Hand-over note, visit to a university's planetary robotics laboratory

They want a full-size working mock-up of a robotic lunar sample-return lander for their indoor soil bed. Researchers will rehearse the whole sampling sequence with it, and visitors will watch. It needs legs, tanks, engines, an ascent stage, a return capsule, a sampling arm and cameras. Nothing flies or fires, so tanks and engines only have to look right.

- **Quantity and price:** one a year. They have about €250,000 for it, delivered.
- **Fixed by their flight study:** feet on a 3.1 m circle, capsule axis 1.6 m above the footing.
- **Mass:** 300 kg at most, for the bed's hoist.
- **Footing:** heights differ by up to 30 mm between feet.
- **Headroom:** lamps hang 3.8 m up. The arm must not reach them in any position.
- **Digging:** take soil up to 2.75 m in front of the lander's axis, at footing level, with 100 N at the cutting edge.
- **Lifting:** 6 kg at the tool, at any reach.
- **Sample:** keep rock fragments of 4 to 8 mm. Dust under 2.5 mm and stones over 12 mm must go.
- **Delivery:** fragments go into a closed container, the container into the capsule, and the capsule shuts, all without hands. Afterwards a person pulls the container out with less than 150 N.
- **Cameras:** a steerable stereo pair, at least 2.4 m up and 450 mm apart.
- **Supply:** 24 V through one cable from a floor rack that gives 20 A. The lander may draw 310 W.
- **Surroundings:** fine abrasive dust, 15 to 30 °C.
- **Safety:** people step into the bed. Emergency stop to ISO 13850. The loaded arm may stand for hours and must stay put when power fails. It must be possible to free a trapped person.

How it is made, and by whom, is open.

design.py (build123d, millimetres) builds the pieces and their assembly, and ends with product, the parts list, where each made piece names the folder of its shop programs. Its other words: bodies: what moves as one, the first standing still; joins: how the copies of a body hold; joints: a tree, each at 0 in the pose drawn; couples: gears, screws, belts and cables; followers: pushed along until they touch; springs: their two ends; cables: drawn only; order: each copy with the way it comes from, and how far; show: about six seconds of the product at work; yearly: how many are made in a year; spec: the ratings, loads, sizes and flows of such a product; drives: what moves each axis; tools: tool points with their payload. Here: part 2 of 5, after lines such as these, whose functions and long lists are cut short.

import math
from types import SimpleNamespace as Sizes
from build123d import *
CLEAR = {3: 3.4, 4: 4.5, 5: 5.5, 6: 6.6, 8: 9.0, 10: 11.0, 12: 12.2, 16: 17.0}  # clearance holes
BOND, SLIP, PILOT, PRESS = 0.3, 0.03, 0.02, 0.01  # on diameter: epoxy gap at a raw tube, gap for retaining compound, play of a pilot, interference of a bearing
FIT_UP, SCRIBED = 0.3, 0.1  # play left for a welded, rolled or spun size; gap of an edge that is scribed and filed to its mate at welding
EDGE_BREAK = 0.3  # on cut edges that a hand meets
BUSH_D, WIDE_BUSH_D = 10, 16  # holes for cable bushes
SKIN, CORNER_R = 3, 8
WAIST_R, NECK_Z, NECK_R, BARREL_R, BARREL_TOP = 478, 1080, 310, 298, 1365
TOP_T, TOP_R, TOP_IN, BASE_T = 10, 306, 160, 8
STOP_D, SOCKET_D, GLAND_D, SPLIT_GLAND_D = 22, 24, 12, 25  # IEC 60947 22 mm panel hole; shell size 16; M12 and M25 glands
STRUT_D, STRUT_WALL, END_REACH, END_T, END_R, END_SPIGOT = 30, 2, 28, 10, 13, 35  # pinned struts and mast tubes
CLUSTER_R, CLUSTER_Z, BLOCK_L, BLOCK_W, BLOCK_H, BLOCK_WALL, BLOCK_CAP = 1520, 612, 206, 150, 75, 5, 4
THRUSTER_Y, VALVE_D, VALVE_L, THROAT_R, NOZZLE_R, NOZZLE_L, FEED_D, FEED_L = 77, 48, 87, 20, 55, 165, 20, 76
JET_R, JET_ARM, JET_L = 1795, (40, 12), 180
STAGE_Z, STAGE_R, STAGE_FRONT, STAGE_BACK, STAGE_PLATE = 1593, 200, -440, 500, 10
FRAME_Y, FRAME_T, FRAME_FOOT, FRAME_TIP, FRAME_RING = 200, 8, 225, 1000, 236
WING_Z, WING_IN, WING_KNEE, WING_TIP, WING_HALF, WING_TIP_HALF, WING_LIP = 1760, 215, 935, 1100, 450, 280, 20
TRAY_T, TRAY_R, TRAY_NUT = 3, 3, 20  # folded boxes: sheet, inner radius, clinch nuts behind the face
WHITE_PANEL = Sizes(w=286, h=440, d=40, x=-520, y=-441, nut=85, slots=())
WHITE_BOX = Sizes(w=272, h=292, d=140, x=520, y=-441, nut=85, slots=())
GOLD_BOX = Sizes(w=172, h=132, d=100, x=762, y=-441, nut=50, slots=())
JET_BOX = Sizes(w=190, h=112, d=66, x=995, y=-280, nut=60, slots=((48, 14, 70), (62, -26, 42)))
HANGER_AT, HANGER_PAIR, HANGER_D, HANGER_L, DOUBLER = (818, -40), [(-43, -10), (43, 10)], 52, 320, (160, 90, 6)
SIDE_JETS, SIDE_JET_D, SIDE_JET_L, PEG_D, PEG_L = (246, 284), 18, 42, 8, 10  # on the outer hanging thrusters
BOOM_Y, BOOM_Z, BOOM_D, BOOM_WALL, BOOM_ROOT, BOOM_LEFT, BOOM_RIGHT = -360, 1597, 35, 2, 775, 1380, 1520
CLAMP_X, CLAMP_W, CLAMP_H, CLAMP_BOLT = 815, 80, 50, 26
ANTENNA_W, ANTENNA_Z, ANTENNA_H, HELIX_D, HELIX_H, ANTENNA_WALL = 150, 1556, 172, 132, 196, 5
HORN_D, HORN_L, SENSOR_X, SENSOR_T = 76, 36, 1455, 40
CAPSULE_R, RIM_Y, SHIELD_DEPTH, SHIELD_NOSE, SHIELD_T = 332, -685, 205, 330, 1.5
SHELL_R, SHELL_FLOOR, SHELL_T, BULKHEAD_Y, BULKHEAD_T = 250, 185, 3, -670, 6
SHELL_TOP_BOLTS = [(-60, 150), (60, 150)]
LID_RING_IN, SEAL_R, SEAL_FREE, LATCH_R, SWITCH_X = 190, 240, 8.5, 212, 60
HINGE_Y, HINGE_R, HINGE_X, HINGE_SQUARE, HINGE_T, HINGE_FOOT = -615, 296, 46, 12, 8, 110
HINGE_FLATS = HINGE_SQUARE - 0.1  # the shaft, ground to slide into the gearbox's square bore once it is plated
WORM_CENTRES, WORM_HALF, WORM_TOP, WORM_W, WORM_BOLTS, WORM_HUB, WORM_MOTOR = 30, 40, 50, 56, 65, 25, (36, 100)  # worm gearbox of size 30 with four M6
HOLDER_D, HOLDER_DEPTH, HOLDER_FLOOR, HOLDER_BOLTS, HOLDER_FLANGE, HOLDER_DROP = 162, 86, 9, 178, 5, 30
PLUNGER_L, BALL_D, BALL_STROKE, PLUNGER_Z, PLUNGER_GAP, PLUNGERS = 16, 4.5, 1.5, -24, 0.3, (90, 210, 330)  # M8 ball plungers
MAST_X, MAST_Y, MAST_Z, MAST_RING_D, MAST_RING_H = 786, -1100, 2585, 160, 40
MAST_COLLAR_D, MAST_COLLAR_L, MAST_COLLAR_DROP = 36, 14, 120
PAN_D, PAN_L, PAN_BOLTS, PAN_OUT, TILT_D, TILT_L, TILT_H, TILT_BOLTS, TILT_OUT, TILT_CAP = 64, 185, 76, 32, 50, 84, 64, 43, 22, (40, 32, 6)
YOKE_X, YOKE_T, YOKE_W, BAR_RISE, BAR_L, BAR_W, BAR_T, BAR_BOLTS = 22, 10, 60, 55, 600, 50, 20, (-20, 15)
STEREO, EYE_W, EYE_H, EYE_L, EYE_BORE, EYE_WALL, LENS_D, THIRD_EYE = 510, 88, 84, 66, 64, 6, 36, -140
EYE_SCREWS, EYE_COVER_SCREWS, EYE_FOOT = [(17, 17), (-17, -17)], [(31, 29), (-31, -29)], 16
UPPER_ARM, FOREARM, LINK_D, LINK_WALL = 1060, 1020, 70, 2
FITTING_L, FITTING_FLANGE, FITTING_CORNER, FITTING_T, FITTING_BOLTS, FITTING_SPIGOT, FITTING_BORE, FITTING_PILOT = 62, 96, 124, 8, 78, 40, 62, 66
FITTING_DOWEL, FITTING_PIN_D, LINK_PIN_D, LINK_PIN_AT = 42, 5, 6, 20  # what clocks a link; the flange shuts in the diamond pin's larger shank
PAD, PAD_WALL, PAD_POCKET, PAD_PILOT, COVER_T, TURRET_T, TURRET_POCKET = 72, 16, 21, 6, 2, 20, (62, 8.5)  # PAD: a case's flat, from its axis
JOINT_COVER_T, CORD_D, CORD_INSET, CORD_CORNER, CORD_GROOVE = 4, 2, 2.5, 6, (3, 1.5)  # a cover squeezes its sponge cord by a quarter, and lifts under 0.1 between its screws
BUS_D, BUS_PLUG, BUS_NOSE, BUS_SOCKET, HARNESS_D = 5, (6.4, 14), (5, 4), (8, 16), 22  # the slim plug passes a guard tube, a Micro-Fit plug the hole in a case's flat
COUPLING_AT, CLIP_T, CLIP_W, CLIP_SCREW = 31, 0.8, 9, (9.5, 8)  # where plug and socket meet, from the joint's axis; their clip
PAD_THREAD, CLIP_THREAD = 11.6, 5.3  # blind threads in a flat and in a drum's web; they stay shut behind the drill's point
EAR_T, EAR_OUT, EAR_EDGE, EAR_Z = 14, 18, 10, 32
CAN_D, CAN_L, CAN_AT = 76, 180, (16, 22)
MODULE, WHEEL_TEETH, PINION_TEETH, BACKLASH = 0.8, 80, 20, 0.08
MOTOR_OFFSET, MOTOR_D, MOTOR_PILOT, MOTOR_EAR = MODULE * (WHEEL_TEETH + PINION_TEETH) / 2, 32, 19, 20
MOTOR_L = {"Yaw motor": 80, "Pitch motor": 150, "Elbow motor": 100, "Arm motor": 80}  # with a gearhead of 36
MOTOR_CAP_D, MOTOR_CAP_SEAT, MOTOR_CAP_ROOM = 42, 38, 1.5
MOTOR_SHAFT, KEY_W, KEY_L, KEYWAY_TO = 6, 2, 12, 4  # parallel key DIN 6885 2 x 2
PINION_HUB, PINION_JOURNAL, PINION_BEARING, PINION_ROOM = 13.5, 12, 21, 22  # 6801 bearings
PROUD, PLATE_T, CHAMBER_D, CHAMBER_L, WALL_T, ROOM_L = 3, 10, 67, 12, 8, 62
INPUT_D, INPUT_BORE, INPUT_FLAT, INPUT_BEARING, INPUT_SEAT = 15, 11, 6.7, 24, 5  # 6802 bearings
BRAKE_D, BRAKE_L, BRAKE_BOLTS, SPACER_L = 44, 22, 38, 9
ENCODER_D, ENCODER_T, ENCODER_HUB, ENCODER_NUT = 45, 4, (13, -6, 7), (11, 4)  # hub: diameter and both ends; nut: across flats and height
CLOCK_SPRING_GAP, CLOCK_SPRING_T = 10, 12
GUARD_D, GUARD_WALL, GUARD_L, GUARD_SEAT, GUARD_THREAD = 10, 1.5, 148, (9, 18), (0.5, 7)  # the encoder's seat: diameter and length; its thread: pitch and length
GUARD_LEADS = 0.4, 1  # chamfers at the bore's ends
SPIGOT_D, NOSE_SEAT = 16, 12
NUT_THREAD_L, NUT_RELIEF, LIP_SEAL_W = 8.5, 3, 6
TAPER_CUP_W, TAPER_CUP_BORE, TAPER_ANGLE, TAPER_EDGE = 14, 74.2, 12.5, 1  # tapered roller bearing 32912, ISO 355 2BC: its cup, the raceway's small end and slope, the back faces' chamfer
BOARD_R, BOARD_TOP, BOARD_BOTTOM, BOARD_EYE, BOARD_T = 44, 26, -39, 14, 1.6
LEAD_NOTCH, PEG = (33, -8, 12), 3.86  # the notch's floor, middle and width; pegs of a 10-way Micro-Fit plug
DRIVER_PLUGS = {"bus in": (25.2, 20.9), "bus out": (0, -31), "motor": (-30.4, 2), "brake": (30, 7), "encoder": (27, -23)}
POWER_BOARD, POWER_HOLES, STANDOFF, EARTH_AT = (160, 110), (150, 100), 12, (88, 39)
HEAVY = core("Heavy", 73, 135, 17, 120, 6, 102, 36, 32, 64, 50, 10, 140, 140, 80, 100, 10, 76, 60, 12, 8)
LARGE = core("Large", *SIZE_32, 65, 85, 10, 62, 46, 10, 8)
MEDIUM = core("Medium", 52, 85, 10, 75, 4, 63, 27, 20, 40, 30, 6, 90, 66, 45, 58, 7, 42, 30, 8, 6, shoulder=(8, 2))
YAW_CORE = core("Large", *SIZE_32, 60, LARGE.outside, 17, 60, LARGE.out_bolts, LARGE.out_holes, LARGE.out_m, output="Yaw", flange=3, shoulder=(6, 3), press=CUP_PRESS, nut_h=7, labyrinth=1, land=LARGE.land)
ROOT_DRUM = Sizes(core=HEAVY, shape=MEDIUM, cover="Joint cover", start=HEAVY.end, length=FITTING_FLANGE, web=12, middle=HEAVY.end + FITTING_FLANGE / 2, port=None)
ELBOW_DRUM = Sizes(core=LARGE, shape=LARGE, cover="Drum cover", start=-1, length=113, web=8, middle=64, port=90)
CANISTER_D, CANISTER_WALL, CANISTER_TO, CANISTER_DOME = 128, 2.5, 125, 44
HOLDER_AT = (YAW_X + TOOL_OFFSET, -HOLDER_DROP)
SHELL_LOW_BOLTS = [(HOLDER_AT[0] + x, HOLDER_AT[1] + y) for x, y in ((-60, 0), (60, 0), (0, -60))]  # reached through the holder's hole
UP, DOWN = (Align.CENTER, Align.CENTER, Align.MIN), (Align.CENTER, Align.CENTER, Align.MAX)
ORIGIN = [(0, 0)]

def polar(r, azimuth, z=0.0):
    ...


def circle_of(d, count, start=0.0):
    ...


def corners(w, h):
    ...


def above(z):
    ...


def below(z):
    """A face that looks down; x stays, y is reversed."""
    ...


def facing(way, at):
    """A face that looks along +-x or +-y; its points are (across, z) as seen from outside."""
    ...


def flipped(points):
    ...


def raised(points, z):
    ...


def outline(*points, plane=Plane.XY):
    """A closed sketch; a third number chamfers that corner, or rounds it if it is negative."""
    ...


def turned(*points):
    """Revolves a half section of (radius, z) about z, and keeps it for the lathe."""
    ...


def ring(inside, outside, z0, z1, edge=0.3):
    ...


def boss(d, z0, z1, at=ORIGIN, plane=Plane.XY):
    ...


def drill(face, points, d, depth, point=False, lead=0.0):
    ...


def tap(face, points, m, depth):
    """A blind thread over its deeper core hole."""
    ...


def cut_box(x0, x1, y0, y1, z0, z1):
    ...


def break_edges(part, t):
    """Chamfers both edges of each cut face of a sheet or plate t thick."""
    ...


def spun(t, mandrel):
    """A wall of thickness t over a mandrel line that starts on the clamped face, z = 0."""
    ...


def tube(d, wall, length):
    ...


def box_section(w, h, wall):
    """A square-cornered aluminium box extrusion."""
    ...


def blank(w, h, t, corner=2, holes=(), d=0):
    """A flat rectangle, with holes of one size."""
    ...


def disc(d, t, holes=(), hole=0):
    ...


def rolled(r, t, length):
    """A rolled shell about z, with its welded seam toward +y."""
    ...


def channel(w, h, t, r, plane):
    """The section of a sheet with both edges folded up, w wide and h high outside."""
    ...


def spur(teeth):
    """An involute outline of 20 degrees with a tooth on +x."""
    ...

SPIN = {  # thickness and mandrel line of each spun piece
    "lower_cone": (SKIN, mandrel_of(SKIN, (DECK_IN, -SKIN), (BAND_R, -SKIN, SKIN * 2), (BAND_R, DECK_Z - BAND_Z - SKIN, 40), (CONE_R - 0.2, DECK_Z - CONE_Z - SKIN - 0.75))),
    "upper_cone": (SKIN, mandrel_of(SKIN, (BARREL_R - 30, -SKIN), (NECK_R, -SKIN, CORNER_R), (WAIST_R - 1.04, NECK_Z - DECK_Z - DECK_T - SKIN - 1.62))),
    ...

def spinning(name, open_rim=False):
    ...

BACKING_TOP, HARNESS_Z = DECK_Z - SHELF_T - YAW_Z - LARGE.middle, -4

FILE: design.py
def make_feed_post():
    with BuildPart() as part:
        turned((0, 0), (FEED_D / 2, 0, 0.5), (FEED_D / 2, FEED_L - 20), (6, FEED_L - 16), (6, FEED_L, 1), (0, FEED_L))
        tap(below(0), ORIGIN, 8, 19)
    return part.part


JET_ARM_L = JET_R + 25 - CLUSTER_R - BLOCK_W / 2


def make_jet_arm():
    with BuildPart() as part:
        extrude(outline((0, -JET_ARM[0] / 2), (JET_ARM_L, -JET_ARM[0] / 2, -15), (JET_ARM_L, JET_ARM[0] / 2, -15), (0, JET_ARM[0] / 2)), amount=JET_ARM[1])
        drill(above(JET_ARM[1]), [(JET_ARM_L - 25, 0)], CLEAR[8], JET_ARM[1])
    return part.part


def make_attitude_jet():
    with BuildPart() as part:
        turned((0, 0), (28, 0, 3), (28, 30), (16, 42), (16, 120), (11, 130), (11, JET_L, 1), (0, JET_L))
        tap(below(0), ORIGIN, 8, 15)
    return part.part


# ---------------------------------------------------------------- ascent stage
CLAMP_BOLTS = [(CLAMP_X - CLAMP_BOLT, BOOM_Z), (CLAMP_X + CLAMP_BOLT, BOOM_Z)]


def make_stage_case():
    with BuildPart() as part:
        add(rolled(STAGE_R, SKIN, STAGE_BACK - STAGE_FRONT))
        drill(facing((0, -1, 0), STAGE_R), [(0, STAGE_BACK)], WIDE_BUSH_D, 2 * SKIN)  # capsule leads
    return part.part


def make_stage_plate():
    with BuildPart() as part:
        boss(2 * STAGE_R, 0, STAGE_PLATE)
        drill(above(STAGE_PLATE), ORIGIN, 30, STAGE_PLATE)
        drill(above(STAGE_PLATE), circle_of(250, 6, 30)[1:4], 90, STAGE_PLATE)
        break_edges(part, STAGE_PLATE)
        drill(above(STAGE_PLATE), SHELL_LOW_BOLTS + SHELL_TOP_BOLTS, 8, STAGE_PLATE)
    return part.part


def make_stage_dome():
    return spinning("stage_dome")


def make_stage_nozzle():
    return spinning("stage_nozzle", open_rim=True)


def make_stage_frame():
    """Saddle and wing spar in one; its origin is the stage's axis."""
    foot, top, boom = BARREL_TOP + TOP_T + BASE_T - STAGE_Z, WING_Z - SKIN - STAGE_Z, BOOM_Z - STAGE_Z - CLAMP_H / 2
    near, far = CLAMP_X - CLAMP_W / 2 - 10, CLAMP_X + CLAMP_W / 2 + 10
    side = [(FRAME_FOOT, foot), (285, foot + 70, -40), (285, top - 100, -60), (near, top - 66, -20), (near, boom, -10), (far, boom, -10), (far, top - 54, -20), (FRAME_TIP, top - 40, -10), (FRAME_TIP, top)]
    with BuildPart() as part:
        with BuildSketch():
            add(outline(*side, *[(-x, y, *rest) for x, y, *rest in side[::-1]]))
            with Locations((0, 20)):
                Circle(FRAME_RING - 16)
            Circle(STAGE_R + SCRIBED, mode=Mode.SUBTRACT)
        extrude(amount=FRAME_T)
        break_edges(part, FRAME_T)
        drill(above(FRAME_T), [(s * x, z - STAGE_Z) for x, z in CLAMP_BOLTS for s in (1, -1)], CLEAR[8], FRAME_T)
    return part.part


HANGERS = [(HANGER_AT[0] + x, HANGER_AT[1] + y) for x, y in HANGER_PAIR]


def wing_holes():
    """Screws for the boxes and hanging thrusters, on the right wing."""
    return [(abs(box.x) + s * box.nut, box.y + TRAY_NUT) for box in (WHITE_BOX, GOLD_BOX, JET_BOX) for s in (1, -1)], HANGERS


def make_right_wing():
    """Drawn face down, with both lips folded up."""
    edge = WING_HALF - 2 * SKIN
    with BuildPart() as part:
        extrude(channel(2 * WING_HALF, WING_LIP, SKIN, SKIN, Plane.YZ.offset(WING_IN)), amount=WING_KNEE - WING_IN)
        extrude(outline((WING_KNEE - 1, -edge + 6), (WING_KNEE + 8, -edge + 6), (WING_TIP, -WING_TIP_HALF, -10), (WING_TIP, WING_TIP_HALF, -10), (WING_KNEE + 8, edge - 6), (WING_KNEE - 1, edge - 6)), amount=SKIN)
        break_edges(part, SKIN)
        for points, m in zip(wing_holes(), (5, 8)):
            drill(above(SKIN), flipped(points), CLEAR[m], SKIN)
    return part.part


def make_left_wing():
    with BuildPart() as part:
        add(mirror(make_right_wing(), Plane.YZ, mode=Mode.PRIVATE))
    return part.part


def make_wing_dome():
    return spinning("wing_dome")


CLINCH_HOLE, LARGE_CLINCH_HOLE = 6.4, 8.75  # M5 and M6 self-clinching nuts


def tray(box):
    """A folded box that lies on its face; the flange at +y takes the clinch nuts."""
    inset = TRAY_R + TRAY_T + 1
    with BuildPart() as part:
        extrude(channel(box.w, box.d, TRAY_T, TRAY_R, Plane.XZ), amount=box.h / 2 - inset, both=True)
        extrude(channel(box.h, box.d, TRAY_T, TRAY_R, Plane.YZ), amount=box.w / 2 - inset, both=True)
        if box is WHITE_PANEL:  # too large for the tumbler
            break_edges(part, TRAY_T)
        drill(facing((0, 1, 0), box.h / 2), [(box.nut, TRAY_NUT), (-box.nut, TRAY_NUT)], CLINCH_HOLE, TRAY_T)
        for x, y, length in box.slots:
            with BuildSketch():
                with Locations((x, y)):
                    SlotOverall(length, 18)
            extrude(amount=TRAY_T, mode=Mode.SUBTRACT)
    return part.part


def make_white_panel():
    return tray(WHITE_PANEL)


def make_white_box():
    return tray(WHITE_BOX)


def make_gold_box():
    return tray(GOLD_BOX)


def make_left_jet_box():
    return tray(JET_BOX)


def make_right_jet_box():
    with BuildPart() as part:
        add(mirror(tray(JET_BOX), Plane.YZ, mode=Mode.PRIVATE))
    return part.part


def make_white_box_back():
    return blank(WHITE_BOX.w, WHITE_BOX.h, TRAY_T, 4)


def make_gold_box_back():
    return blank(GOLD_BOX.w, GOLD_BOX.h, TRAY_T, 4)


def make_jet_box_back():
    return blank(JET_BOX.w, JET_BOX.h, TRAY_T, 4)


def make_wing_doubler():
    return blank(*DOUBLER, 12, HANGER_PAIR, CLEAR[8])


def make_hanging_thruster():
    r = HANGER_D / 2
    with BuildPart() as part:
        turned((0, 0), (15, 0, 0.5), (15, 150), (r, 165), (r, HANGER_L - 25), (r - 8, HANGER_L - 25), (r - 8, HANGER_L, 2), (0, HANGER_L))
        tap(below(0), ORIGIN, 8, 16)
    return part.part


def make_outer_thruster():
    with BuildPart() as part:
        add(make_hanging_thruster())
        drill(facing((1, 0, 0), HANGER_D / 2), [(0, z) for z in SIDE_JETS], PEG_D, PEG_L + 1, point=True)
    return part.part


def pegged(*outside):
    """A turned knob on a peg that is bonded into its host."""
    peg = (PEG_D - BOND / 2) / 2
    with BuildPart() as part:
        turned((0, -PEG_L), (peg, -PEG_L, 0.5), (peg, 0), *outside, (0, outside[-1][1]))
    return part.part


def make_side_jet():
    return pegged((6, 0), (6, SIDE_JET_L / 3), (SIDE_JET_D / 2, SIDE_JET_L - 3), (SIDE_JET_D / 2, SIDE_JET_L, 0.5))


CLAMP_REACH = -FRAME_Y - FRAME_T / 2 - BOOM_Y


def make_boom_clamp():
    """The boom runs along z; +x points to the frame."""
    with BuildPart() as part:
        extrude(outline((-CLAMP_H / 2 - 3, -CLAMP_H / 2, -16), (CLAMP_REACH, -CLAMP_H / 2), (CLAMP_REACH, CLAMP_H / 2), (-CLAMP_H / 2 - 3, CLAMP_H / 2, -16)), amount=CLAMP_W / 2, both=True)
        with BuildSketch():
            with Locations((CLAMP_REACH / 2 - 2, 0)):
                RectangleRounded(CLAMP_REACH - 60, CLAMP_H - 14, 9)
        extrude(amount=CLAMP_W / 2, both=True, mode=Mode.SUBTRACT)
        drill(above(CLAMP_W / 2), ORIGIN, BOOM_D + 0.3, CLAMP_W)
        tap(facing((1, 0, 0), CLAMP_REACH), [(0, CLAMP_BOLT), (0, -CLAMP_BOLT)], 8, 15)
        drill(facing((-1, 0, 0), CLAMP_H / 2 + 3), [(0, CLAMP_BOLT), (0, -CLAMP_BOLT)], 6, 13)
    return part.part


def make_left_boom():
    return tube(BOOM_D, BOOM_WALL, BOOM_LEFT - BOOM_ROOT)


def make_right_boom():
    return tube(BOOM_D, BOOM_WALL, BOOM_RIGHT - BOOM_ROOT)


def make_antenna_box():
    with BuildPart() as part:
        extrude(box_section(ANTENNA_W, ANTENNA_W, ANTENNA_WALL), amount=ANTENNA_H)
    return part.part


def make_antenna_cap():
    return blank(ANTENNA_W, ANTENNA_W, SKIN, 2, ORIGIN, 5)


def make_antenna_can():
    return tube(HELIX_D, 2, HELIX_H)


def make_antenna_top():
    return disc(HELIX_D, SKIN)


def make_boom_horn():
    plug = BOOM_D / 2 - BOOM_WALL - BOND / 2
    with BuildPart() as part:
        turned((0, -30), (plug, -30, 1), (plug, 0), (BOOM_D / 2, 0), (BOOM_D / 2, 6), (HORN_D / 2, HORN_L - 10), (HORN_D / 2, HORN_L, 1), (0, HORN_L))
    return part.part


def make_boom_sensor():
    with BuildPart() as part:
        extrude(outline((-28, 38, -10), (-28, -25, -20), (-10, -84, -6), (10, -84, -6), (28, -25, -20), (28, 38, -10)), amount=SENSOR_T)
        drill(above(SENSOR_T), ORIGIN, BOOM_D + 0.3, SENSOR_T)
        drill(facing((1, 0, 0), 28), [(0, SENSOR_T / 2)], 6, 13)
    return part.part


LATCH_AT, SWITCH_AT = (0, -LATCH_R), (SWITCH_X, 8 - LATCH_R)
HOLDER_SCREWS = [(HOLDER_AT[0] + x, HOLDER_AT[1] + y) for x, y in circle_of(HOLDER_BOLTS, 4, 45)]
LID_RING_Y, HINGE_END = RIM_Y + SKIN, HINGE_X + HINGE_T
WORM_SCREWS = circle_of(WORM_BOLTS, 4, 45)


def make_heat_shield():
    return spinning("heat_shield")


def make_lid_ring():
    with BuildPart() as part:
        boss(2 * CAPSULE_R, 0, SKIN)
        drill(above(SKIN), ORIGIN, 2 * LID_RING_IN, SKIN)
        break_edges(part, SKIN)
    return part.part


SHELL_SLOPE, SHELL_PORT = (SHELL_R - SHELL_T - SHELL_FLOOR) / SPIN["back_shell"][1][-1][1], 50


def shell_radius(z):
    return SHELL_FLOOR + SHELL_SLOPE * z + SHELL_T * math.hypot(1, SHELL_SLOPE)


SHELL_HOLE = Plane((0, shell_radius(SHELL_PORT), SHELL_PORT), z_dir=(0, 1, -SHELL_SLOPE))


def make_back_shell():
    with BuildPart() as part:
        spun(*SPIN["back_shell"])
        drill(above(0), SHELL_LOW_BOLTS + SHELL_TOP_BOLTS, CLEAR[8], SHELL_T)
        drill(SHELL_HOLE.offset(1), ORIGIN, BUSH_D, SHELL_T + 2)  # lead of the lid drive
    return part.part


def make_bulkhead():
    with BuildPart() as part:
        boss(2 * SHELL_R + 4, 0, BULKHEAD_T)
        break_edges(part, BULKHEAD_T)
        for points, d in (([HOLDER_AT], HOLDER_D + 0.6), (HOLDER_SCREWS, 4), ([LATCH_AT], 24), ([SWITCH_AT], 12), (SHELL_TOP_BOLTS, WIDE_BUSH_D)):
            drill(above(BULKHEAD_T), points, d, BULKHEAD_T)
    return part.part


def make_canister_holder():
    """z = 0 is the bulkhead's face; three plungers centre the canister and catch in its groove."""
    r, bore, back = HOLDER_D / 2, CANISTER_D / 2 + 0.5, -HOLDER_DEPTH - HOLDER_FLOOR
    with BuildPart() as part:
        turned((0, back), (r, back, 20), (r, 0), (r + 15, 0), (r + 15, HOLDER_FLANGE, 0.5), (bore + 9, HOLDER_FLANGE), (bore, -11), (bore, -HOLDER_DEPTH, 4 - CANISTER_DOME), (0, -HOLDER_DEPTH))
        drill(above(HOLDER_FLANGE), circle_of(HOLDER_BOLTS, 4, 45), CLEAR[4], HOLDER_FLANGE)
        for a in PLUNGERS:
            drill(facing(polar(1, a), r), [(0, PLUNGER_Z)], 8, r - bore + 1)
    return part.part


def make_hinge_bracket():
    """Stands on the back shell's top line; its origin is the hinge, with x to the rear."""
    seat = lambda x: math.sqrt(shell_radius(STAGE_FRONT - STAGE_PLATE - SHELL_T - HINGE_Y - x) ** 2 - (WORM_W / 2) ** 2) - HINGE_R
    with BuildPart() as part:
        extrude(outline((-WORM_HALF, seat(-WORM_HALF)), (HINGE_FOOT, seat(HINGE_FOOT)), (WORM_HALF, -10, -20), (WORM_HALF, WORM_HALF, -17), (-WORM_HALF, WORM_HALF, -17)), amount=HINGE_T)
        drill(above(HINGE_T), ORIGIN, WORM_HUB + 3, HINGE_T)
        drill(above(HINGE_T), WORM_SCREWS, CLEAR[6], HINGE_T)
    return part.part


def d_hole(r, flat, z0, z1):
    """Cuts a round hole with a flat at +y."""
    with BuildSketch(above(z0)) as sketch:
        Circle(r)
        with Locations((0, flat + r)):
            Rectangle(2 * r, 2 * r, mode=Mode.SUBTRACT)
    extrude(sketch.sketch, amount=z1 - z0, mode=Mode.SUBTRACT)


def square_hole(w, z0, z1):
    cut_box(-w / 2, w / 2, -w / 2, w / 2, z0, z1)


def make_hinge_lug():
    with BuildPart() as part:
        extrude(outline((LID_RING_Y - HINGE_Y, -24), (16, -16, -14), (16, 16, -14), (LID_RING_Y - HINGE_Y, 24)), amount=HINGE_T)
        square_hole(HINGE_FLATS + FIT_UP, 0, HINGE_T)
    return part.part


def make_hinge_shaft():
    with BuildPart() as part:
        Box(HINGE_FLATS, HINGE_FLATS, 2 * HINGE_END)
        for face in (above(HINGE_END), below(-HINGE_END)):
            tap(face, ORIGIN, 5, 11)
    return part.part


def make_hinge_washer():
    return disc(20, 2, ORIGIN, CLEAR[5])


def make_lid_drive():
    """The worm lies over the wheel, and the motor points to the rear."""
    end = WORM_HALF + WORM_MOTOR[1]
    with BuildPart() as part:
        with BuildSketch():
            with Locations((0, (WORM_TOP - WORM_HALF) / 2)):
                RectangleRounded(2 * WORM_HALF, WORM_TOP + WORM_HALF, 6)
        extrude(amount=WORM_W / 2, both=True)
        boss(WORM_MOTOR[0], 0, end, [(WORM_CENTRES, 0)], Plane.YZ)
        with BuildSketch(Plane.YZ.offset(end)):  # to wind the lid open by hand
            with Locations((WORM_CENTRES, 0)):
                RegularPolygon(4, 6, major_radius=False)
        extrude(amount=8)
        drill(above(WORM_W / 2), ORIGIN, WORM_HUB + 0.4, WORM_W)
        drill(above(WORM_W / 2), WORM_SCREWS, 6, 12)
    return part.part


def make_lid_drive_hub():
    with BuildPart() as part:
        boss(WORM_HUB, FIT_UP - HINGE_X, HINGE_X - FIT_UP)
        square_hole(HINGE_SQUARE + 0.05, -HINGE_X, HINGE_X)
    return part.part


def make_lid_seal():
    """Drawn free; the shut lid squeezes it to 6."""
    with BuildPart() as part:
        ring(2 * SEAL_R - 8, 2 * SEAL_R + 8, 0, SEAL_FREE, 1)
    return part.part


def make_latch_magnet():
    with BuildPart() as part:
        boss(24, -34, 0)
        boss(32, 0, 4)
    return part.part


def make_latch_keeper():
    return disc(34, 2)


def make_lid_switch():
    with BuildPart() as part:
        boss(12, -40, 0)
        boss(17, 0, 4)
    return part.part


def make_ball_plunger():
    """Its nose is z = 0; the ball runs between a lip and the closed spring."""
    r, out = BALL_D / 2 + 0.02, BALL_STROKE - BALL_D / 2
    with BuildPart() as part:
        turned((0, -PLUNGER_L), (4, -PLUNGER_L, 0.6), (4, 0, 0.8), (0, 0))
        drill(above(out), ORIGIN, 2 * r, BALL_STROKE + r)
        with Locations((0, 0, out)):
            Sphere(r, mode=Mode.SUBTRACT)
    return part.part


def make_plunger_ball():
    with BuildPart() as part:
        with Locations((0, 0, BALL_STROKE - BALL_D / 2)):
            Sphere(BALL_D / 2)
    return part.part


# ---------------------------------------------------------------- mast head
def make_mast_ring():
    with BuildPart() as part:
        turned((PAN_D / 2 + 0.1, 0, 0.5), (MAST_RING_D / 2, 0, 1), (MAST_RING_D / 2, MAST_RING_H, -14), (PAN_D / 2 + 0.1, MAST_RING_H, 1))
        tap(above(MAST_RING_H), circle_of(PAN_BOLTS, 4, 45), 4, 9)
    return part.part


def make_mast_collar():
    with BuildPart() as part:
        ring(STRUT_D + BOND, MAST_COLLAR_D, 0, MAST_COLLAR_L, 0.5)
    return part.part


def make_pan_drive():
    with BuildPart() as part:
        turned((0, -PAN_L), (PAN_D / 2, -PAN_L, 3), (PAN_D / 2, 0), (43, 0), (43, 5), (22.2, 5), (22.2, -6), (0, -6))
        drill(above(5), circle_of(PAN_BOLTS, 4, 45), CLEAR[4], 5)
    return part.part


def make_pan_flange():
    with BuildPart() as part:
        boss(44, -5.8, 13)
        drill(above(13), circle_of(PAN_OUT, 4, 45), 4, 10)
    return part.part


def make_tilt_yoke():
    """Drawn along the tilt axis, z; y is up."""
    with BuildPart() as part:
        extrude(outline((-YOKE_W / 2, -TILT_H), (YOKE_W / 2, -TILT_H), (YOKE_W / 2, YOKE_W / 2, -28), (-YOKE_W / 2, YOKE_W / 2, -28), plane=above(-30)), amount=30 + YOKE_X + YOKE_T)
        cut_box(-YOKE_W, YOKE_W, 8 - TILT_H, YOKE_W, -31, YOKE_X)
        top = above(YOKE_X + YOKE_T)
        drill(top, ORIGIN, 33, YOKE_T)
        drill(top, circle_of(TILT_BOLTS, 4, 45), CLEAR[3], YOKE_T)
        drill(top, circle_of(TILT_BOLTS, 4, 45), 6, 3.5)
        drill(facing((0, -1, 0), TILT_H), circle_of(PAN_OUT, 4, 45), CLEAR[4], 8)
        drill(facing((0, -1, 0), TILT_H), ORIGIN, 12, 8)  # lead from the slip ring
    return part.part


def make_tilt_drive():
    with BuildPart() as part:
        turned((0, -TILT_L), (TILT_D / 2, -TILT_L, 3), (TILT_D / 2, 0), (16.2, 0), (16.2, -6), (0, -6))
        drill(above(0), circle_of(TILT_BOLTS, 4, 45), 3, 8)
    return part.part

def make_tilt_flange():
    with BuildPart() as part:
        boss(32, -5.8, YOKE_T + 2)
        drill(above(YOKE_T + 2), circle_of(TILT_OUT, 4, 45), 3, 8)
    return part.part


BRACKET_X = YOKE_X + YOKE_T + 2


def make_tilt_bracket():
    with BuildPart() as part:
        extrude(outline((-22, -20, -19), (22, -20, -19), (22, BAR_RISE), (-22, BAR_RISE), plane=above(-32)), amount=32 + BRACKET_X + 8)
        cut_box(-30, 30, -30, BAR_RISE - 10, -33, BRACKET_X)
        drill(above(BRACKET_X + 8), circle_of(TILT_OUT, 4, 45), CLEAR[3], 8)
        drill(facing((0, 1, 0), BAR_RISE), [(0, z) for z in BAR_BOLTS], 5, 10)
    return part.part


def make_tilt_cap():
    d, length, seat = TILT_CAP
    with BuildPart() as part:
        turned((0, 0), (d / 2, 0, 0.5), (d / 2, length, 2), (0, length))
        drill(above(length), circle_of(TILT_OUT, 4, 45), CLEAR[3], length)
        drill(above(length), circle_of(TILT_OUT, 4, 45), 6.5, length - seat)
    return part.part


EYE_BOLTS = [(s * STEREO / 2 + x, 0) for s in (1, -1) for x in (EYE_FOOT, -EYE_FOOT)]
THIRD_BOLTS = [(THIRD_EYE + x, 0) for x in (EYE_FOOT, -EYE_FOOT)]


def make_camera_bar():
    with BuildPart() as part:
        with BuildSketch():
            RectangleRounded(BAR_L, BAR_W, 6)
        extrude(amount=BAR_T)
        with BuildSketch(above(BAR_T)):  # lightening pockets
            with Locations((120, 0)):
                RectangleRounded(170, BAR_W - 10, 9)
            with Locations((-72, 0)):
                RectangleRounded(72, BAR_W - 10, 9)
        extrude(amount=4 - BAR_T, mode=Mode.SUBTRACT)
        under, *_, top = part.edges().group_by(Axis.Z)
        chamfer(under + top, EDGE_BREAK)
        drill(above(BAR_T), [(x, 0) for x in BAR_BOLTS], CLEAR[5], BAR_T)
        drill(below(0), EYE_BOLTS + THIRD_BOLTS, CLEAR[4], BAR_T)
        drill(below(0), EYE_BOLTS + THIRD_BOLTS, 8, 7)
    return part.part


def make_camera_housing():
    """The camera looks along +z; y is up."""
    with BuildPart() as part:
        with BuildSketch():
            RectangleRounded(EYE_W, EYE_H, 16)
        extrude(amount=-EYE_L)
        drill(below(-EYE_L), ORIGIN, EYE_BORE, EYE_L - EYE_WALL, lead=0.5)
        drill(above(0), ORIGIN, LENS_D + 0.2, EYE_WALL, lead=2)
        drill(above(0), EYE_SCREWS, CLEAR[3], EYE_WALL)
        tap(below(-EYE_L), flipped(EYE_COVER_SCREWS), 3, 7)
        tap(facing((0, -1, 0), EYE_H / 2), [(EYE_FOOT, -EYE_L / 2), (-EYE_FOOT, -EYE_L / 2)], 4, 8.5)
    return part.part


def make_camera_back():
    with BuildPart() as part:
        add(blank(EYE_W, EYE_H, COVER_T, 16, EYE_COVER_SCREWS, CLEAR[3]))
        drill(above(COVER_T), ORIGIN, BUSH_D, COVER_T)
    return part.part


def make_stereo_camera():
    with BuildPart() as part:
        Box(42, 42, 38, align=DOWN)
        turned((0, 0), (LENS_D / 2, 0), (LENS_D / 2, EYE_WALL - 1), (12, EYE_WALL - 1), (10, EYE_WALL - 3), (0, EYE_WALL - 2))
        drill(above(0), EYE_SCREWS, 3, 6)
    return part.part


def make_context_camera():
    with BuildPart() as part:
        Box(46, 40, 46, align=UP)
        boss(24, 20, 28, [(0, 24)], Plane.XZ)
        drill(below(0), [(EYE_FOOT, 0), (-EYE_FOOT, 0)], 4, 8)
    return part.part


# ---------------------------------------------------------------- arm: joint cores
MOTOR_AT = tuple(polar(MOTOR_OFFSET, 45))[:2]
MOTOR_EARS = [tuple(polar(MOTOR_OFFSET, 45) + polar(MOTOR_EAR, a))[:2] for a in (135, -45)]
BRAKE_SCREWS = circle_of(BRAKE_BOLTS, 3, 90)
PAD_SCREWS = corners(FITTING_BOLTS, FITTING_BOLTS)
PITCH_COUPLING = Plane((-COUPLING_AT, 42, HEAVY.wall), (0, -1, 0), (0, 0, -1))  # on the floor of the pitch core's room, with y along the lead


def nose_screws(c):
    """Twelve of the circular spline's sixteen holes hold it and the nose to the case."""
    return [p for k, p in enumerate(circle_of(c.bolts, 16)) if k % 4 != 2]


def spline_screws(c):
    """The other four are tapped, and hold it to the nose, in mesh with the flexspline, before the wave generator goes in."""
    return circle_of(c.bolts, 4, 45)


def cup_screws(c):
    return circle_of(c.cup_bolts, 8, 22.5)


def output_screws(c):
    return [p for k, p in enumerate(circle_of(c.out_bolts, c.out_holes, 90)) if k % (c.out_holes // 2)]


def output_dowels(c):
    return circle_of(c.out_bolts, 2, 90)


def plate_dowel(c):
    """Clocks the bearing plate, opposite the pinion."""
    return circle_of(c.bolts - 4, 1, 225)


def cover_screws(c):
    """On the narrow case they stand inside the pad's threads, on the others outside."""
    x = 28 if c is MEDIUM else c.r - 12
    return [(x, PAD - 8), (-x, PAD - 8), (0, 7 - c.r)]


def d_shape(c, z, inset=0, corner=4):
    """Round about the joint's axis, with a flat toward the link."""
    r, top = c.r - inset, PAD - inset
    with BuildSketch(above(z)) as sketch:
        with BuildLine():
            ThreePointArc((-r, 0), (0, -r), (r, 0))
            Polyline((r, 0), (r, top), (-r, top), (-r, 0))
        make_face()
        fillet(sketch.vertices().group_by(Axis.Y)[-1], corner)
    return sketch.sketch


def cord_groove(c, z):
    """The groove for a cover's cord, from z upward; the cover's screws stand inside it."""
    wide, deep = CORD_GROOVE
    outer, inner = (d_shape(c, z, CORD_INSET - side, CORD_CORNER + side) for side in (wide / 2, -wide / 2))
    extrude(outer - inner, amount=deep, dir=(0, 0, 1), mode=Mode.SUBTRACT)


def cover_seal(c):
    """Drawn free; z = 0 is the groove's floor."""
    with BuildPart() as part:
        with BuildSketch(Plane.YZ):
            with Locations((PAD - CORD_INSET, CORD_D / 2)):
                Circle(CORD_D / 2)
        sweep(path=d_shape(c, CORD_D / 2, CORD_INSET, CORD_CORNER).wire())
    return part.part


def d_room(c, z):
    """The room inside, which leaves metal for the cover's screws."""
    r, top = c.r, PAD - PAD_WALL
    with BuildSketch(above(z)) as sketch:
        Circle(r - 5)
        with Locations((0, top / 2)):
            Rectangle(2 * r - 10, top)
        with Locations((0, 11 - 2 * r), (0, top + r)):
            Rectangle(2 * r, 2 * r, mode=Mode.SUBTRACT)
        fillet(sketch.vertices().group_by(Axis.Y)[-1] + sketch.vertices().group_by(Axis.Y)[0], 11)
    return sketch.sketch


def link_seat(z, port, way):
    """A pad's pilot, dowel hole and four threads for the link's fitting. The harness passes a hole of the size way at the level port, or else the pilot's pocket."""
    pad = facing((0, 1, 0), PAD)
    drill(pad, [(0, z)], FITTING_PILOT, PAD_POCKET if port is None else PAD_PILOT)
    if port is not None:
        drill(pad, [(0, port)], way, PAD_WALL)
    drill(pad, [(FITTING_DOWEL, z)], 6, 7, point=True)
    tap(pad, raised(PAD_SCREWS, z), 6, PAD_THREAD)


def joint_case(c, ears=False, port=None):
    pad = facing((0, 1, 0), PAD)
    with BuildPart() as part:
        extrude(d_shape(c, c.back), amount=-PROUD - c.back)
        if ears:  # it is bolted down from above
            side = [(c.ear + EAR_EDGE, PAD, -2), (c.ear + EAR_EDGE, PAD - EAR_T, -2), (c.r, PAD - EAR_T, -10.5), (c.r, 20)]
            extrude(outline(*side[::-1], *[(-x, y, *rest) for x, y, *rest in side], plane=above(c.back)), amount=-PROUD - c.back)
            drill(pad, raised(corners(2 * c.ear, 2 * EAR_Z), c.middle), CLEAR[8], EAR_T)
            drill(pad, [(0, c.middle + HARNESS_Z)], HARNESS_D, PAD_WALL)
        else:
            link_seat(c.middle, port, HARNESS_D)
        if c is HEAVY:  # a dowel and a diamond pin square it to the yaw axis
            drill(pad, [(c.ear, c.middle), (-c.ear, c.middle)], 8, EAR_T)
            tap(PITCH_COUPLING, [CLIP_SCREW], 3, 5.5)
        extrude(d_room(c, c.back), amount=ROOM_L, mode=Mode.SUBTRACT)
        drill(above(-PROUD), ORIGIN, c.spline + PILOT, -PROUD - c.plate, lead=0.5)  # pilots spline and bearing plate; cut in one set-up with the rear bearing's seat
        drill(above(c.plate), ORIGIN, CHAMBER_D, CHAMBER_L)
        drill(above(c.chamber), ORIGIN, INPUT_BEARING - PRESS, INPUT_SEAT, lead=0.4)
        drill(above(c.chamber), ORIGIN, INPUT_BEARING - 4, WALL_T)
        drill(below(c.wall), flipped([MOTOR_AT]), MOTOR_PILOT, WALL_T + CHAMBER_L + 1)
        if c is not MEDIUM:  # the pinion's rear bearing, bored in one set-up with the motor's pilot
            drill(above(c.plate), [MOTOR_AT], PINION_ROOM, CHAMBER_L)
            drill(above(c.chamber), [MOTOR_AT], PINION_BEARING - PRESS, INPUT_SEAT, lead=0.3)
            drill(above(c.plate), plate_dowel(c), 6, 7, point=True)
        tap(above(c.plate), nose_screws(c), c.m, 2 * c.m + 1.5)
        tap(below(c.wall), flipped(MOTOR_EARS), 3, 7)
        drill(below(c.wall), flipped(BRAKE_SCREWS), 3, WALL_T)
        tap(below(c.back), flipped(cover_screws(c)), 3, 7)
        cord_groove(c, c.back)
    return part.part


def bearing_plate(c):
    """Rim and bearing seat are turned in one set-up, the rim to the measured bore of its case."""
    r, seat = c.spline / 2, (INPUT_BEARING - PRESS) / 2
    with BuildPart() as part:
        turned((seat, 0, 0.4), (r, 0, 0.6), (r, PLATE_T, 0.4), (c.teeth / 2 + 1, PLATE_T), (c.teeth / 2 + 1, PLATE_T - 3), (seat - 1.5, PLATE_T - 3), (seat - 1.5, INPUT_SEAT), (seat, INPUT_SEAT))
        drill(above(PLATE_T), nose_screws(c), CLEAR[c.m], PLATE_T)
        if c is not MEDIUM:  # the pinion's front bearing
            drill(below(0), flipped([MOTOR_AT]), PINION_BEARING - PRESS, INPUT_SEAT, lead=0.4)
            drill(above(PLATE_T), [MOTOR_AT], PINION_BEARING - 3, PLATE_T)
            drill(above(PLATE_T), plate_dowel(c), 6, PLATE_T)
    return part.part


def joint_nose(c):
    """Holds the output bearings back to back, and the seal."""
    r, seat, pilot, cup, tip = c.nose / 2, (c.outside - c.press) / 2, (c.spline + PILOT) / 2, max(c.teeth / 2 + 0.75, c.outside / 2 + 1), c.end - c.labyrinth
    flange, step = c.first + 3 if c.neck < c.nose else tip, seat - c.shoulder[1]
    neck = [(c.neck / 2, flange), (c.neck / 2, tip, 0.6)] if c.neck < c.nose else []
    with BuildPart() as part:
        turned((pilot, 0.5 - PROUD, 0.5), (r, 0.5 - PROUD, 0.4), (r, flange, 1), *neck, (seat, tip, 0.6), (seat, c.second), (step, c.second), (step, c.first + c.wide), (seat, c.first + c.wide),
               (seat, c.first - 1, 0.6), (cup, c.first - 1), (cup, 0, 0.4), (pilot, 0))
        drill(above(flange), circle_of(c.bolts, 16), CLEAR[c.m], flange)
        drill(above(flange), circle_of(c.bolts, 16), 1.5 * c.m + 1.5, flange - NOSE_SEAT)
    return part.part


def output_shaft(c):
    """Its spigot centres what it carries, two pins clock it, and its screws hold the peak torque by friction."""
    seat, thread, bore, relief = (c.bore + PRESS) / 2, c.thread / 2, (GUARD_D + SLIP) / 2, c.threaded - NUT_RELIEF
    with BuildPart() as part:
        turned((bore, c.cup - 2.5, 0.4), (c.boss / 2 - 0.01, c.cup - 2.5, 0.4), (c.boss / 2 - 0.01, c.cup), (c.land / 2 - 0.5, c.cup, 0.4), (c.land / 2 - 0.5, c.first), (seat, c.first),
               (seat, relief, 0.5), (thread - 1.2, relief), (thread - 1.2, c.threaded), (thread, c.threaded), (thread, c.end, 1.1), (SPIGOT_D / 2 - 0.02, c.end), (SPIGOT_D / 2 - 0.02, c.end + 3, 0.5),
               (bore, c.end + 3, 1))
        tap(above(c.end), output_screws(c), c.out_m, 2 * c.out_m - 1)
        tap(below(c.cup), cup_screws(c), c.cup_m, 2 * c.cup_m - 1)
        drill(above(c.end), output_dowels(c), c.out_m, c.out_m + 1, point=True)
    return part.part


def ring_nut(c):
    """Preloads the bearings; the seal runs on its outside."""
    with BuildPart() as part:
        ring(c.thread, c.land, 0, c.nut_h, 0.4)
        drill(above(c.nut_h), circle_of((c.thread + c.land) / 2, 2), 2, 3, point=True)  # pin spanner
    return part.part


def joint_cover(c, at=None, hole=0):
    with BuildPart() as part:
        extrude(d_shape(c, 0), amount=JOINT_COVER_T)
        drill(above(JOINT_COVER_T), cover_screws(c), CLEAR[3], JOINT_COVER_T)
        if hole:
            drill(above(JOINT_COVER_T), [at], hole, JOINT_COVER_T)
    return part.part


def motor_cap(motor):
    """Bonded into a cover, over the motor's end; z = 0 is the cover's outside."""
    bore, seat, deep = MOTOR_D / 2 + MOTOR_CAP_ROOM, (MOTOR_CAP_SEAT - BOND) / 2, MOTOR_L[motor] - ROOM_L - JOINT_COVER_T + MOTOR_CAP_ROOM
    with BuildPart() as part:
        turned((0, deep), (bore, deep), (bore, -JOINT_COVER_T, 0.3), (seat, -JOINT_COVER_T, 0.3), (seat, 0), (MOTOR_CAP_D / 2, 0), (MOTOR_CAP_D / 2, deep + COVER_T, -2), (0, deep + COVER_T))
    return part.part


def make_heavy_case():
    return joint_case(HEAVY, ears=True)


def make_large_case():
    return joint_case(LARGE, ears=True)


def make_elbow_case():
    return joint_case(LARGE, port=LARGE.middle + HARNESS_Z)


def make_medium_case():
    return joint_case(MEDIUM)


def make_heavy_bearing_plate():
    return bearing_plate(HEAVY)


def make_large_bearing_plate():
    return bearing_plate(LARGE)


def make_medium_bearing_plate():
    return bearing_plate(MEDIUM)


def make_heavy_nose():
    return joint_nose(HEAVY)


def make_large_nose():
    return joint_nose(LARGE)


def make_yaw_nose():
    return joint_nose(YAW_CORE)


def make_medium_nose():
    return joint_nose(MEDIUM)


def make_heavy_output_shaft():
    return output_shaft(HEAVY)


def make_large_output_shaft():
    return output_shaft(LARGE)


def make_yaw_output_shaft():
    return output_shaft(YAW_CORE)


def make_medium_output_shaft():
    return output_shaft(MEDIUM)


def make_heavy_ring_nut():
    return ring_nut(HEAVY)


def make_large_ring_nut():
    return ring_nut(LARGE)


def make_yaw_ring_nut():
    return ring_nut(YAW_CORE)


def make_medium_ring_nut():
    return ring_nut(MEDIUM)


def make_joint_cover():
    return joint_cover(MEDIUM)


def make_drum_cover():
    return joint_cover(LARGE)


def make_yaw_cover():
    return joint_cover(LARGE, MOTOR_AT, MOTOR_CAP_SEAT)


def make_wrist_cover():
    return joint_cover(MEDIUM, MOTOR_AT, MOTOR_CAP_SEAT)


def make_pitch_cover():
    return joint_cover(HEAVY, CAN_AT, CAN_D - 8)


def make_motor_cap():
    return motor_cap("Yaw motor")


def make_elbow_motor_cap():
    return motor_cap("Elbow motor")


def make_motor_can():
    return tube(CAN_D, 2, CAN_L - COVER_T)


def make_can_end():
    return disc(CAN_D, COVER_T)


WHEEL_Z, PINION_Z = (2, 10), (1.5, 10.5)
JOURNALS = (-17, 0), (CHAMBER_L - 0.05, 31)
PINION_JOURNALS = (-INPUT_SEAT, 0), (JOURNALS[1][0], CHAMBER_L + INPUT_SEAT)
INPUT_FLATS = (JOURNALS[0][0], -8.5), (20, JOURNALS[1][1])  # for the brake rotor and the wave generator


def input_gear_blank(stock=0.0):
    """z = 0 is the floor of the gear chamber; stock is left on both journals for grinding."""
    r, bore, rim = (INPUT_D + PRESS) / 2 + stock, INPUT_BORE / 2, MODULE * (WHEEL_TEETH + 2) / 2
    hub, (rear, front) = 8.7, JOURNALS
    with BuildPart() as part:
        turned((bore, rear[0], 0.4), (r, rear[0], 0.4 + stock), (r, rear[1]), (hub, rear[1]), (hub, WHEEL_Z[0], -0.8), (rim, WHEEL_Z[0]),
               (rim, WHEEL_Z[1]), (hub, WHEEL_Z[1], -0.8), (hub, front[0]), (r, front[0]), (r, front[1], 0.4 + stock), (bore, front[1], 0.4))
        for span in INPUT_FLATS:
            cut_box(-r, r, INPUT_FLAT, r + 1, *span)
        drill(above(WHEEL_Z[1]), circle_of(39, 6), 14, WHEEL_Z[1] - WHEEL_Z[0])
    return part.part


def cut_teeth(teeth, z):
    with BuildSketch(above(z[0])) as gaps:
        Circle(MODULE * teeth)
        add(spur(teeth), mode=Mode.SUBTRACT)
    extrude(gaps.sketch, amount=z[1] - z[0], mode=Mode.SUBTRACT)


def make_input_gear():
    with BuildPart() as part:
        add(input_gear_blank())
        cut_teeth(WHEEL_TEETH, WHEEL_Z)
    return part.part


def pinion_blank():
    """The wrist's pinion hangs on its gearhead, which bears its 95 N at peak."""
    bore, hub, rim = MOTOR_SHAFT / 2, PINION_HUB / 2, MODULE * (PINION_TEETH + 2) / 2
    with BuildPart() as part:
        turned((bore, -5.5, 0.3), (hub, -5.5, 0.3), (hub, PINION_Z[0]), (rim, PINION_Z[0]), (rim, PINION_Z[1]), (bore, PINION_Z[1], 0.3))
        drill(facing((0, 1, 0), hub), [(0, -2)], 4, 5)
    return part.part


def make_motor_pinion():
    with BuildPart() as part:
        add(pinion_blank())
        cut_teeth(PINION_TEETH, PINION_Z)
    return part.part


def keyed_pinion_blank(stock=0.0):
    """Runs between two bearings of its own, which take the tooth force of up to 285 N; the gearhead gives only torque, through a key."""
    r, bore, hub, rim = (PINION_JOURNAL + PRESS) / 2 + stock, MOTOR_SHAFT / 2, PINION_HUB / 2, MODULE * (PINION_TEETH + 2) / 2
    rear, front = PINION_JOURNALS
    with BuildPart() as part:
        turned((bore, rear[0], 0.3), (r, rear[0], 0.3 + stock), (r, rear[1]), (hub, rear[1]), (hub, PINION_Z[0]), (rim, PINION_Z[0]),
               (rim, PINION_Z[1]), (hub, PINION_Z[1]), (hub, front[0]), (r, front[0]), (r, front[1], 0.3 + stock), (bore, front[1], 0.3))
    return part.part


def make_keyed_pinion():
    with BuildPart() as part:
        add(keyed_pinion_blank())
        cut_box(0, KEYWAY_TO, -KEY_W / 2, KEY_W / 2, PINION_JOURNALS[0][0], PINION_JOURNALS[1][1])
        cut_teeth(PINION_TEETH, PINION_Z)
    return part.part


def make_guard_tube():
    """Turns with the output and shields the cable. It is bonded into the shaft while a sleeve centres its free end, which then runs in the encoder's bearing."""
    bore, (seat, length) = GUARD_D / 2 - GUARD_WALL, GUARD_SEAT
    with BuildPart() as part:
        turned((bore, 0, GUARD_LEADS[0]), (seat / 2, 0, 0.3), (seat / 2, length), (GUARD_D / 2, length), (GUARD_D / 2, GUARD_L), (bore, GUARD_L, GUARD_LEADS[1]))
    return part.part


def make_driver_board():
    """Its parts face the cover, so the motor's notch lies at -x."""
    with BuildPart() as part:
        with BuildSketch():
            Circle(BOARD_R)
            with Locations((0, BOARD_TOP + BOARD_R), (0, BOARD_BOTTOM - BOARD_R)):
                Rectangle(2 * BOARD_R, 2 * BOARD_R, mode=Mode.SUBTRACT)
            with Locations((-MOTOR_AT[0] - 10, MOTOR_AT[1] + 1)):
                RectangleRounded(56, 42, 6, mode=Mode.SUBTRACT)
            with Locations((LEAD_NOTCH[0] + 10, LEAD_NOTCH[1])):
                RectangleRounded(20, LEAD_NOTCH[2], 2, mode=Mode.SUBTRACT)
        extrude(amount=BOARD_T)
        drill(above(BOARD_T), ORIGIN, BOARD_EYE, BOARD_T)
        drill(above(BOARD_T), BRAKE_SCREWS, 3.2, BOARD_T)
        drill(above(BOARD_T), [(DRIVER_PLUGS["bus in"][0] + x, DRIVER_PLUGS["bus in"][1]) for x in (PEG, -PEG)], 3, BOARD_T)  # the plug's pegs
    return part.part


def make_power_board():
    return blank(*POWER_BOARD, BOARD_T, 3, corners(*POWER_HOLES), 3.2)


def circular_spline(c):
    with BuildPart() as part:
        ring(c.teeth, c.spline, -c.width, 0, 0.4)
        drill(above(0), nose_screws(c), CLEAR[c.m], c.width)
        drill(above(0), spline_screws(c), c.m, c.width)
    return part.part


def flexspline(c):
    r = c.teeth / 2 - 0.2
    with BuildPart() as part:
        turned((r - 0.7, -c.width), (r, -c.width), (r, c.cup - 1, -1.6), (c.cup_face / 2, c.cup - 1), (c.cup_face / 2, c.cup), (c.boss / 2, c.cup, 0.4), (c.boss / 2, c.cup - 3), (c.cup_face / 2, c.cup - 3),
               (c.cup_face / 2, c.cup - 1.7), (r - 0.7, c.cup - 1.7, -0.9))
        drill(above(c.cup), cup_screws(c), CLEAR[c.cup_m], 3)
    return part.part


def wave_generator(c):
    """Its hub drives the cam through an Oldham coupling, so that the cam centres itself in the flexspline; drawn as one"""
    r = c.teeth / 2 - 1.1
    with BuildPart() as part:
        turned((0, c.plate + INPUT_SEAT), (8.7, c.plate + INPUT_SEAT), (8.7, -c.width), (r, -c.width, 0.5), (r, -1, 0.5), (r - 8, -1), (r - 8, 4 - c.width), (12, 4 - c.width), (12, c.chamber + 31), (0, c.chamber + 31))
        drill(below(c.plate + INPUT_SEAT), ORIGIN, INPUT_D + 0.04, 3.5)
        d_hole(INPUT_D / 2 + 0.02, INPUT_FLAT + 0.02, c.plate, 0)
    return part.part


def bearing_ring(inside, outside, width):
    with BuildPart() as part:
        ring(inside, outside, 0, width)
    return part.part


def raceway(c, z):
    """The radius of a tapered bearing's outer raceway, z from the cone's back face."""
    return TAPER_CUP_BORE / 2 + (c.wide - z) * math.tan(math.radians(TAPER_ANGLE))


def bearing_cup(c):
    front = c.wide - TAPER_CUP_W
    with BuildPart() as part:
        turned((raceway(c, front), front), (c.outside / 2, front, 0.3), (c.outside / 2, c.wide, TAPER_EDGE), (raceway(c, c.wide), c.wide))
    return part.part


def bearing_cone(c):
    """With its rollers and cage; drawn as one"""
    front, rib = c.wide - TAPER_CUP_W, (c.bore + c.outside) / 4
    with BuildPart() as part:
        turned((c.bore / 2, 0, TAPER_EDGE), (rib, 0), (rib, front), (raceway(c, front) - 0.1, front), (raceway(c, c.wide) - 0.1, c.wide), (c.bore / 2, c.wide, 0.3))
    return part.part


def gear_motor(length):
    """The flange's face is z = 0, with its ears along y."""
    with BuildPart() as part:
        turned((0, -length), (MOTOR_D / 2, -length, 1), (MOTOR_D / 2, 0), (MOTOR_PILOT / 2 - 0.05, 0), (MOTOR_PILOT / 2 - 0.05, 2, 0.3), (3.1, 2), (3.1, -5), (5.1, -5), (5.1, -8), (0, -8))
        with BuildSketch():
            SlotOverall(2 * MOTOR_EAR + 8, 8, rotation=90)
            Circle(MOTOR_D / 2 - 1, mode=Mode.SUBTRACT)
        extrude(amount=-4)
        drill(above(0), [(0, MOTOR_EAR), (0, -MOTOR_EAR)], CLEAR[3], 4)
    return part.part


def motor_shaft(keyed=True):
    with BuildPart() as part:
        boss(10, -7.9, -5.1)  # the planet carrier's hub
        boss(MOTOR_SHAFT - 0.01, -5.1, WALL_T + PINION_Z[1])
        if keyed:
            with Locations((KEYWAY_TO - 0.2 - KEY_W / 2, 0, 5)):
                Box(KEY_W, KEY_W - 0.01, KEY_L, align=UP)
        else:
            cut_box(-3, 3, 2.5, 4, 3, 20)
    return part.part


def make_brake():
    with BuildPart() as part:
        turned((8, -BRAKE_L), (BRAKE_D / 2, -BRAKE_L, 0.3), (BRAKE_D / 2, 0, 0.3), (15.3, 0), (15.3, -9.3), (8, -9.3))
        drill(above(0), BRAKE_SCREWS, 3.2, BRAKE_L)
    return part.part


def make_brake_rotor():
    with BuildPart() as part:
        turned((0, -9), (15, -9), (15, -6), (10, -6), (10, -1), (0, -1))
        d_hole(INPUT_D / 2 + 0.02, INPUT_FLAT + 0.02, -9, 0)
    return part.part


def make_encoder():
    """It has a bearing of its own, and centres itself on the guard tube before its screws are tightened."""
    bore = ENCODER_HUB[0] / 2 + 0.1
    with BuildPart() as part:
        turned((bore, -ENCODER_T), (ENCODER_D / 2, -ENCODER_T), (ENCODER_D / 2, 0), (14, 0), (14, ENCODER_HUB[2], 0.5), (bore, ENCODER_HUB[2]))
        drill(above(0), BRAKE_SCREWS, 3.2, ENCODER_T)
    return part.part


def make_encoder_rotor():
    """A nut clamps it against the guard tube's shoulder."""
    with BuildPart() as part:
        ring(GUARD_SEAT[0] + PILOT, *ENCODER_HUB)
    return part.part


CLOCK_SPRING_Z, ENCODER_NUT_Z = BOARD_T + CLOCK_SPRING_GAP, -ENCODER_HUB[1] - ENCODER_T  # above the driver board's underside


def make_clock_spring():
    """A coil of flat cable that winds in and out, so that the bus itself is never twisted."""
    with BuildPart() as part:
        boss(ENCODER_D, CLOCK_SPRING_Z, CLOCK_SPRING_Z + CLOCK_SPRING_T)
        drill(below(CLOCK_SPRING_Z), ORIGIN, 17.2, CLOCK_SPRING_T - 2)
        drill(below(CLOCK_SPRING_Z), flipped(BRAKE_SCREWS), 3.2, CLOCK_SPRING_T)
    return part.part


def make_clock_spring_hub():
    """The encoder's nut turns it; the bus leaves it on the axis."""
    with BuildPart() as part:
        boss(17, ENCODER_NUT_Z + 0.5, CLOCK_SPRING_Z + CLOCK_SPRING_T - 2.1)
        with BuildSketch(above(ENCODER_NUT_Z)):
            RegularPolygon(ENCODER_NUT[0] / 2 + 0.1, 6, major_radius=False)
        extrude(amount=ENCODER_NUT[1] + 2, mode=Mode.SUBTRACT)
    return part.part


def hex_spacer(length, stud):
    with BuildPart() as part:
        with BuildSketch():
            RegularPolygon(2.75, 6, major_radius=False)
        extrude(amount=length)
        boss(3, -stud, 0)
        drill(above(length), ORIGIN, 3, 6)
    return part.part


# ---------------------------------------------------------------- arm: links
def make_turret_plate():
    top = above(TURRET_T)
    with BuildPart() as part:
        with BuildSketch():
            RectangleRounded(-PROUD - HEAVY.back, 2 * (HEAVY.ear + EAR_EDGE), 10)
        extrude(amount=TURRET_T)
        drill(top, ORIGIN, *TURRET_POCKET)
        drill(below(0), ORIGIN, SPIGOT_D, TURRET_T, lead=0.5)
        drill(top, output_screws(LARGE), CLEAR[8], TURRET_T)
        drill(top, output_dowels(LARGE), LARGE.out_m, TURRET_T)
        drill(top, corners(2 * EAR_Z, 2 * HEAVY.ear), 8, TURRET_T)
        drill(top, circle_of(2 * HEAVY.ear, 2, 90), 8, 9, point=True)
    return part.part


def drum_coupling(drum):
    return Plane((0, COUPLING_AT, drum.core.end + drum.web), (1, 0, 0), (0, 0, 1))


def link_drum(drum):
    """A link's root, bolted and dowelled to the output shaft of the core before it."""
    c, top = drum.core, drum.start + drum.length
    with BuildPart() as part:
        extrude(d_shape(drum.shape, drum.start), amount=drum.length)
        if drum.start < c.end:  # a skirt over the nose, which makes the labyrinth
            drill(below(drum.start), ORIGIN, c.nose + 2, c.end - drum.start, lead=1)
        extrude(d_room(drum.shape, c.end + drum.web), amount=drum.length, mode=Mode.SUBTRACT)
        drill(below(c.end), ORIGIN, SPIGOT_D, drum.web, lead=0.5)
        drill(below(c.end), flipped(output_screws(c)), CLEAR[c.out_m], drum.web)
        drill(below(c.end), flipped(output_dowels(c)), c.out_m, drum.web)
        tap(above(top), cover_screws(drum.shape), 3, 7)
        cord_groove(drum.shape, top - CORD_GROOVE[1])
        tap(drum_coupling(drum), [CLIP_SCREW], 3, CLIP_THREAD)
        link_seat(drum.middle, drum.port, GLAND_D)
    return part.part


def make_shoulder_drum():
    return link_drum(ROOT_DRUM)


def make_elbow_drum():
    return link_drum(ELBOW_DRUM)


def make_link_fitting():
    """The screws stand in the corners of a square flange, 20 clear of the tube."""
    r, plug, bore, pilot = LINK_D / 2, LINK_D / 2 - LINK_WALL - BOND / 2, FITTING_BORE / 2, FITTING_PILOT / 2 - 0.02
    with BuildPart() as part:
        turned((bore, -3, 0.5), (pilot, -3, 0.5), (pilot, 0), (FITTING_CORNER / 2, 0), (FITTING_CORNER / 2, FITTING_T), (r, FITTING_T, -3), (r, FITTING_L), (plug, FITTING_L), (plug, FITTING_L + FITTING_SPIGOT, 0.8), (bore, FITTING_L + FITTING_SPIGOT))
        Box(FITTING_FLANGE, FITTING_FLANGE, 4 * FITTING_L, mode=Mode.INTERSECT)
        drill(above(FITTING_T), PAD_SCREWS, CLEAR[6], FITTING_T)
        drill(above(FITTING_T), circle_of(2 * FITTING_DOWEL, 2), FITTING_PIN_D, FITTING_T)
        drill(facing((1, 0, 0), r), [(0, FITTING_L + LINK_PIN_AT)], LINK_PIN_D, LINK_D)
    return part.part


def link_tube(length):
    with BuildPart() as part:
        add(tube(LINK_D, LINK_WALL, length))
        drill(facing((1, 0, 0), LINK_D / 2), [(0, LINK_PIN_AT), (0, length - LINK_PIN_AT)], LINK_PIN_D, LINK_D)
    return part.part


def make_upper_arm_tube():
    return link_tube(UPPER_ARM - 2 * (PAD + FITTING_L))


def make_forearm_tube():
    return link_tube(FOREARM - 2 * (PAD + FITTING_L))
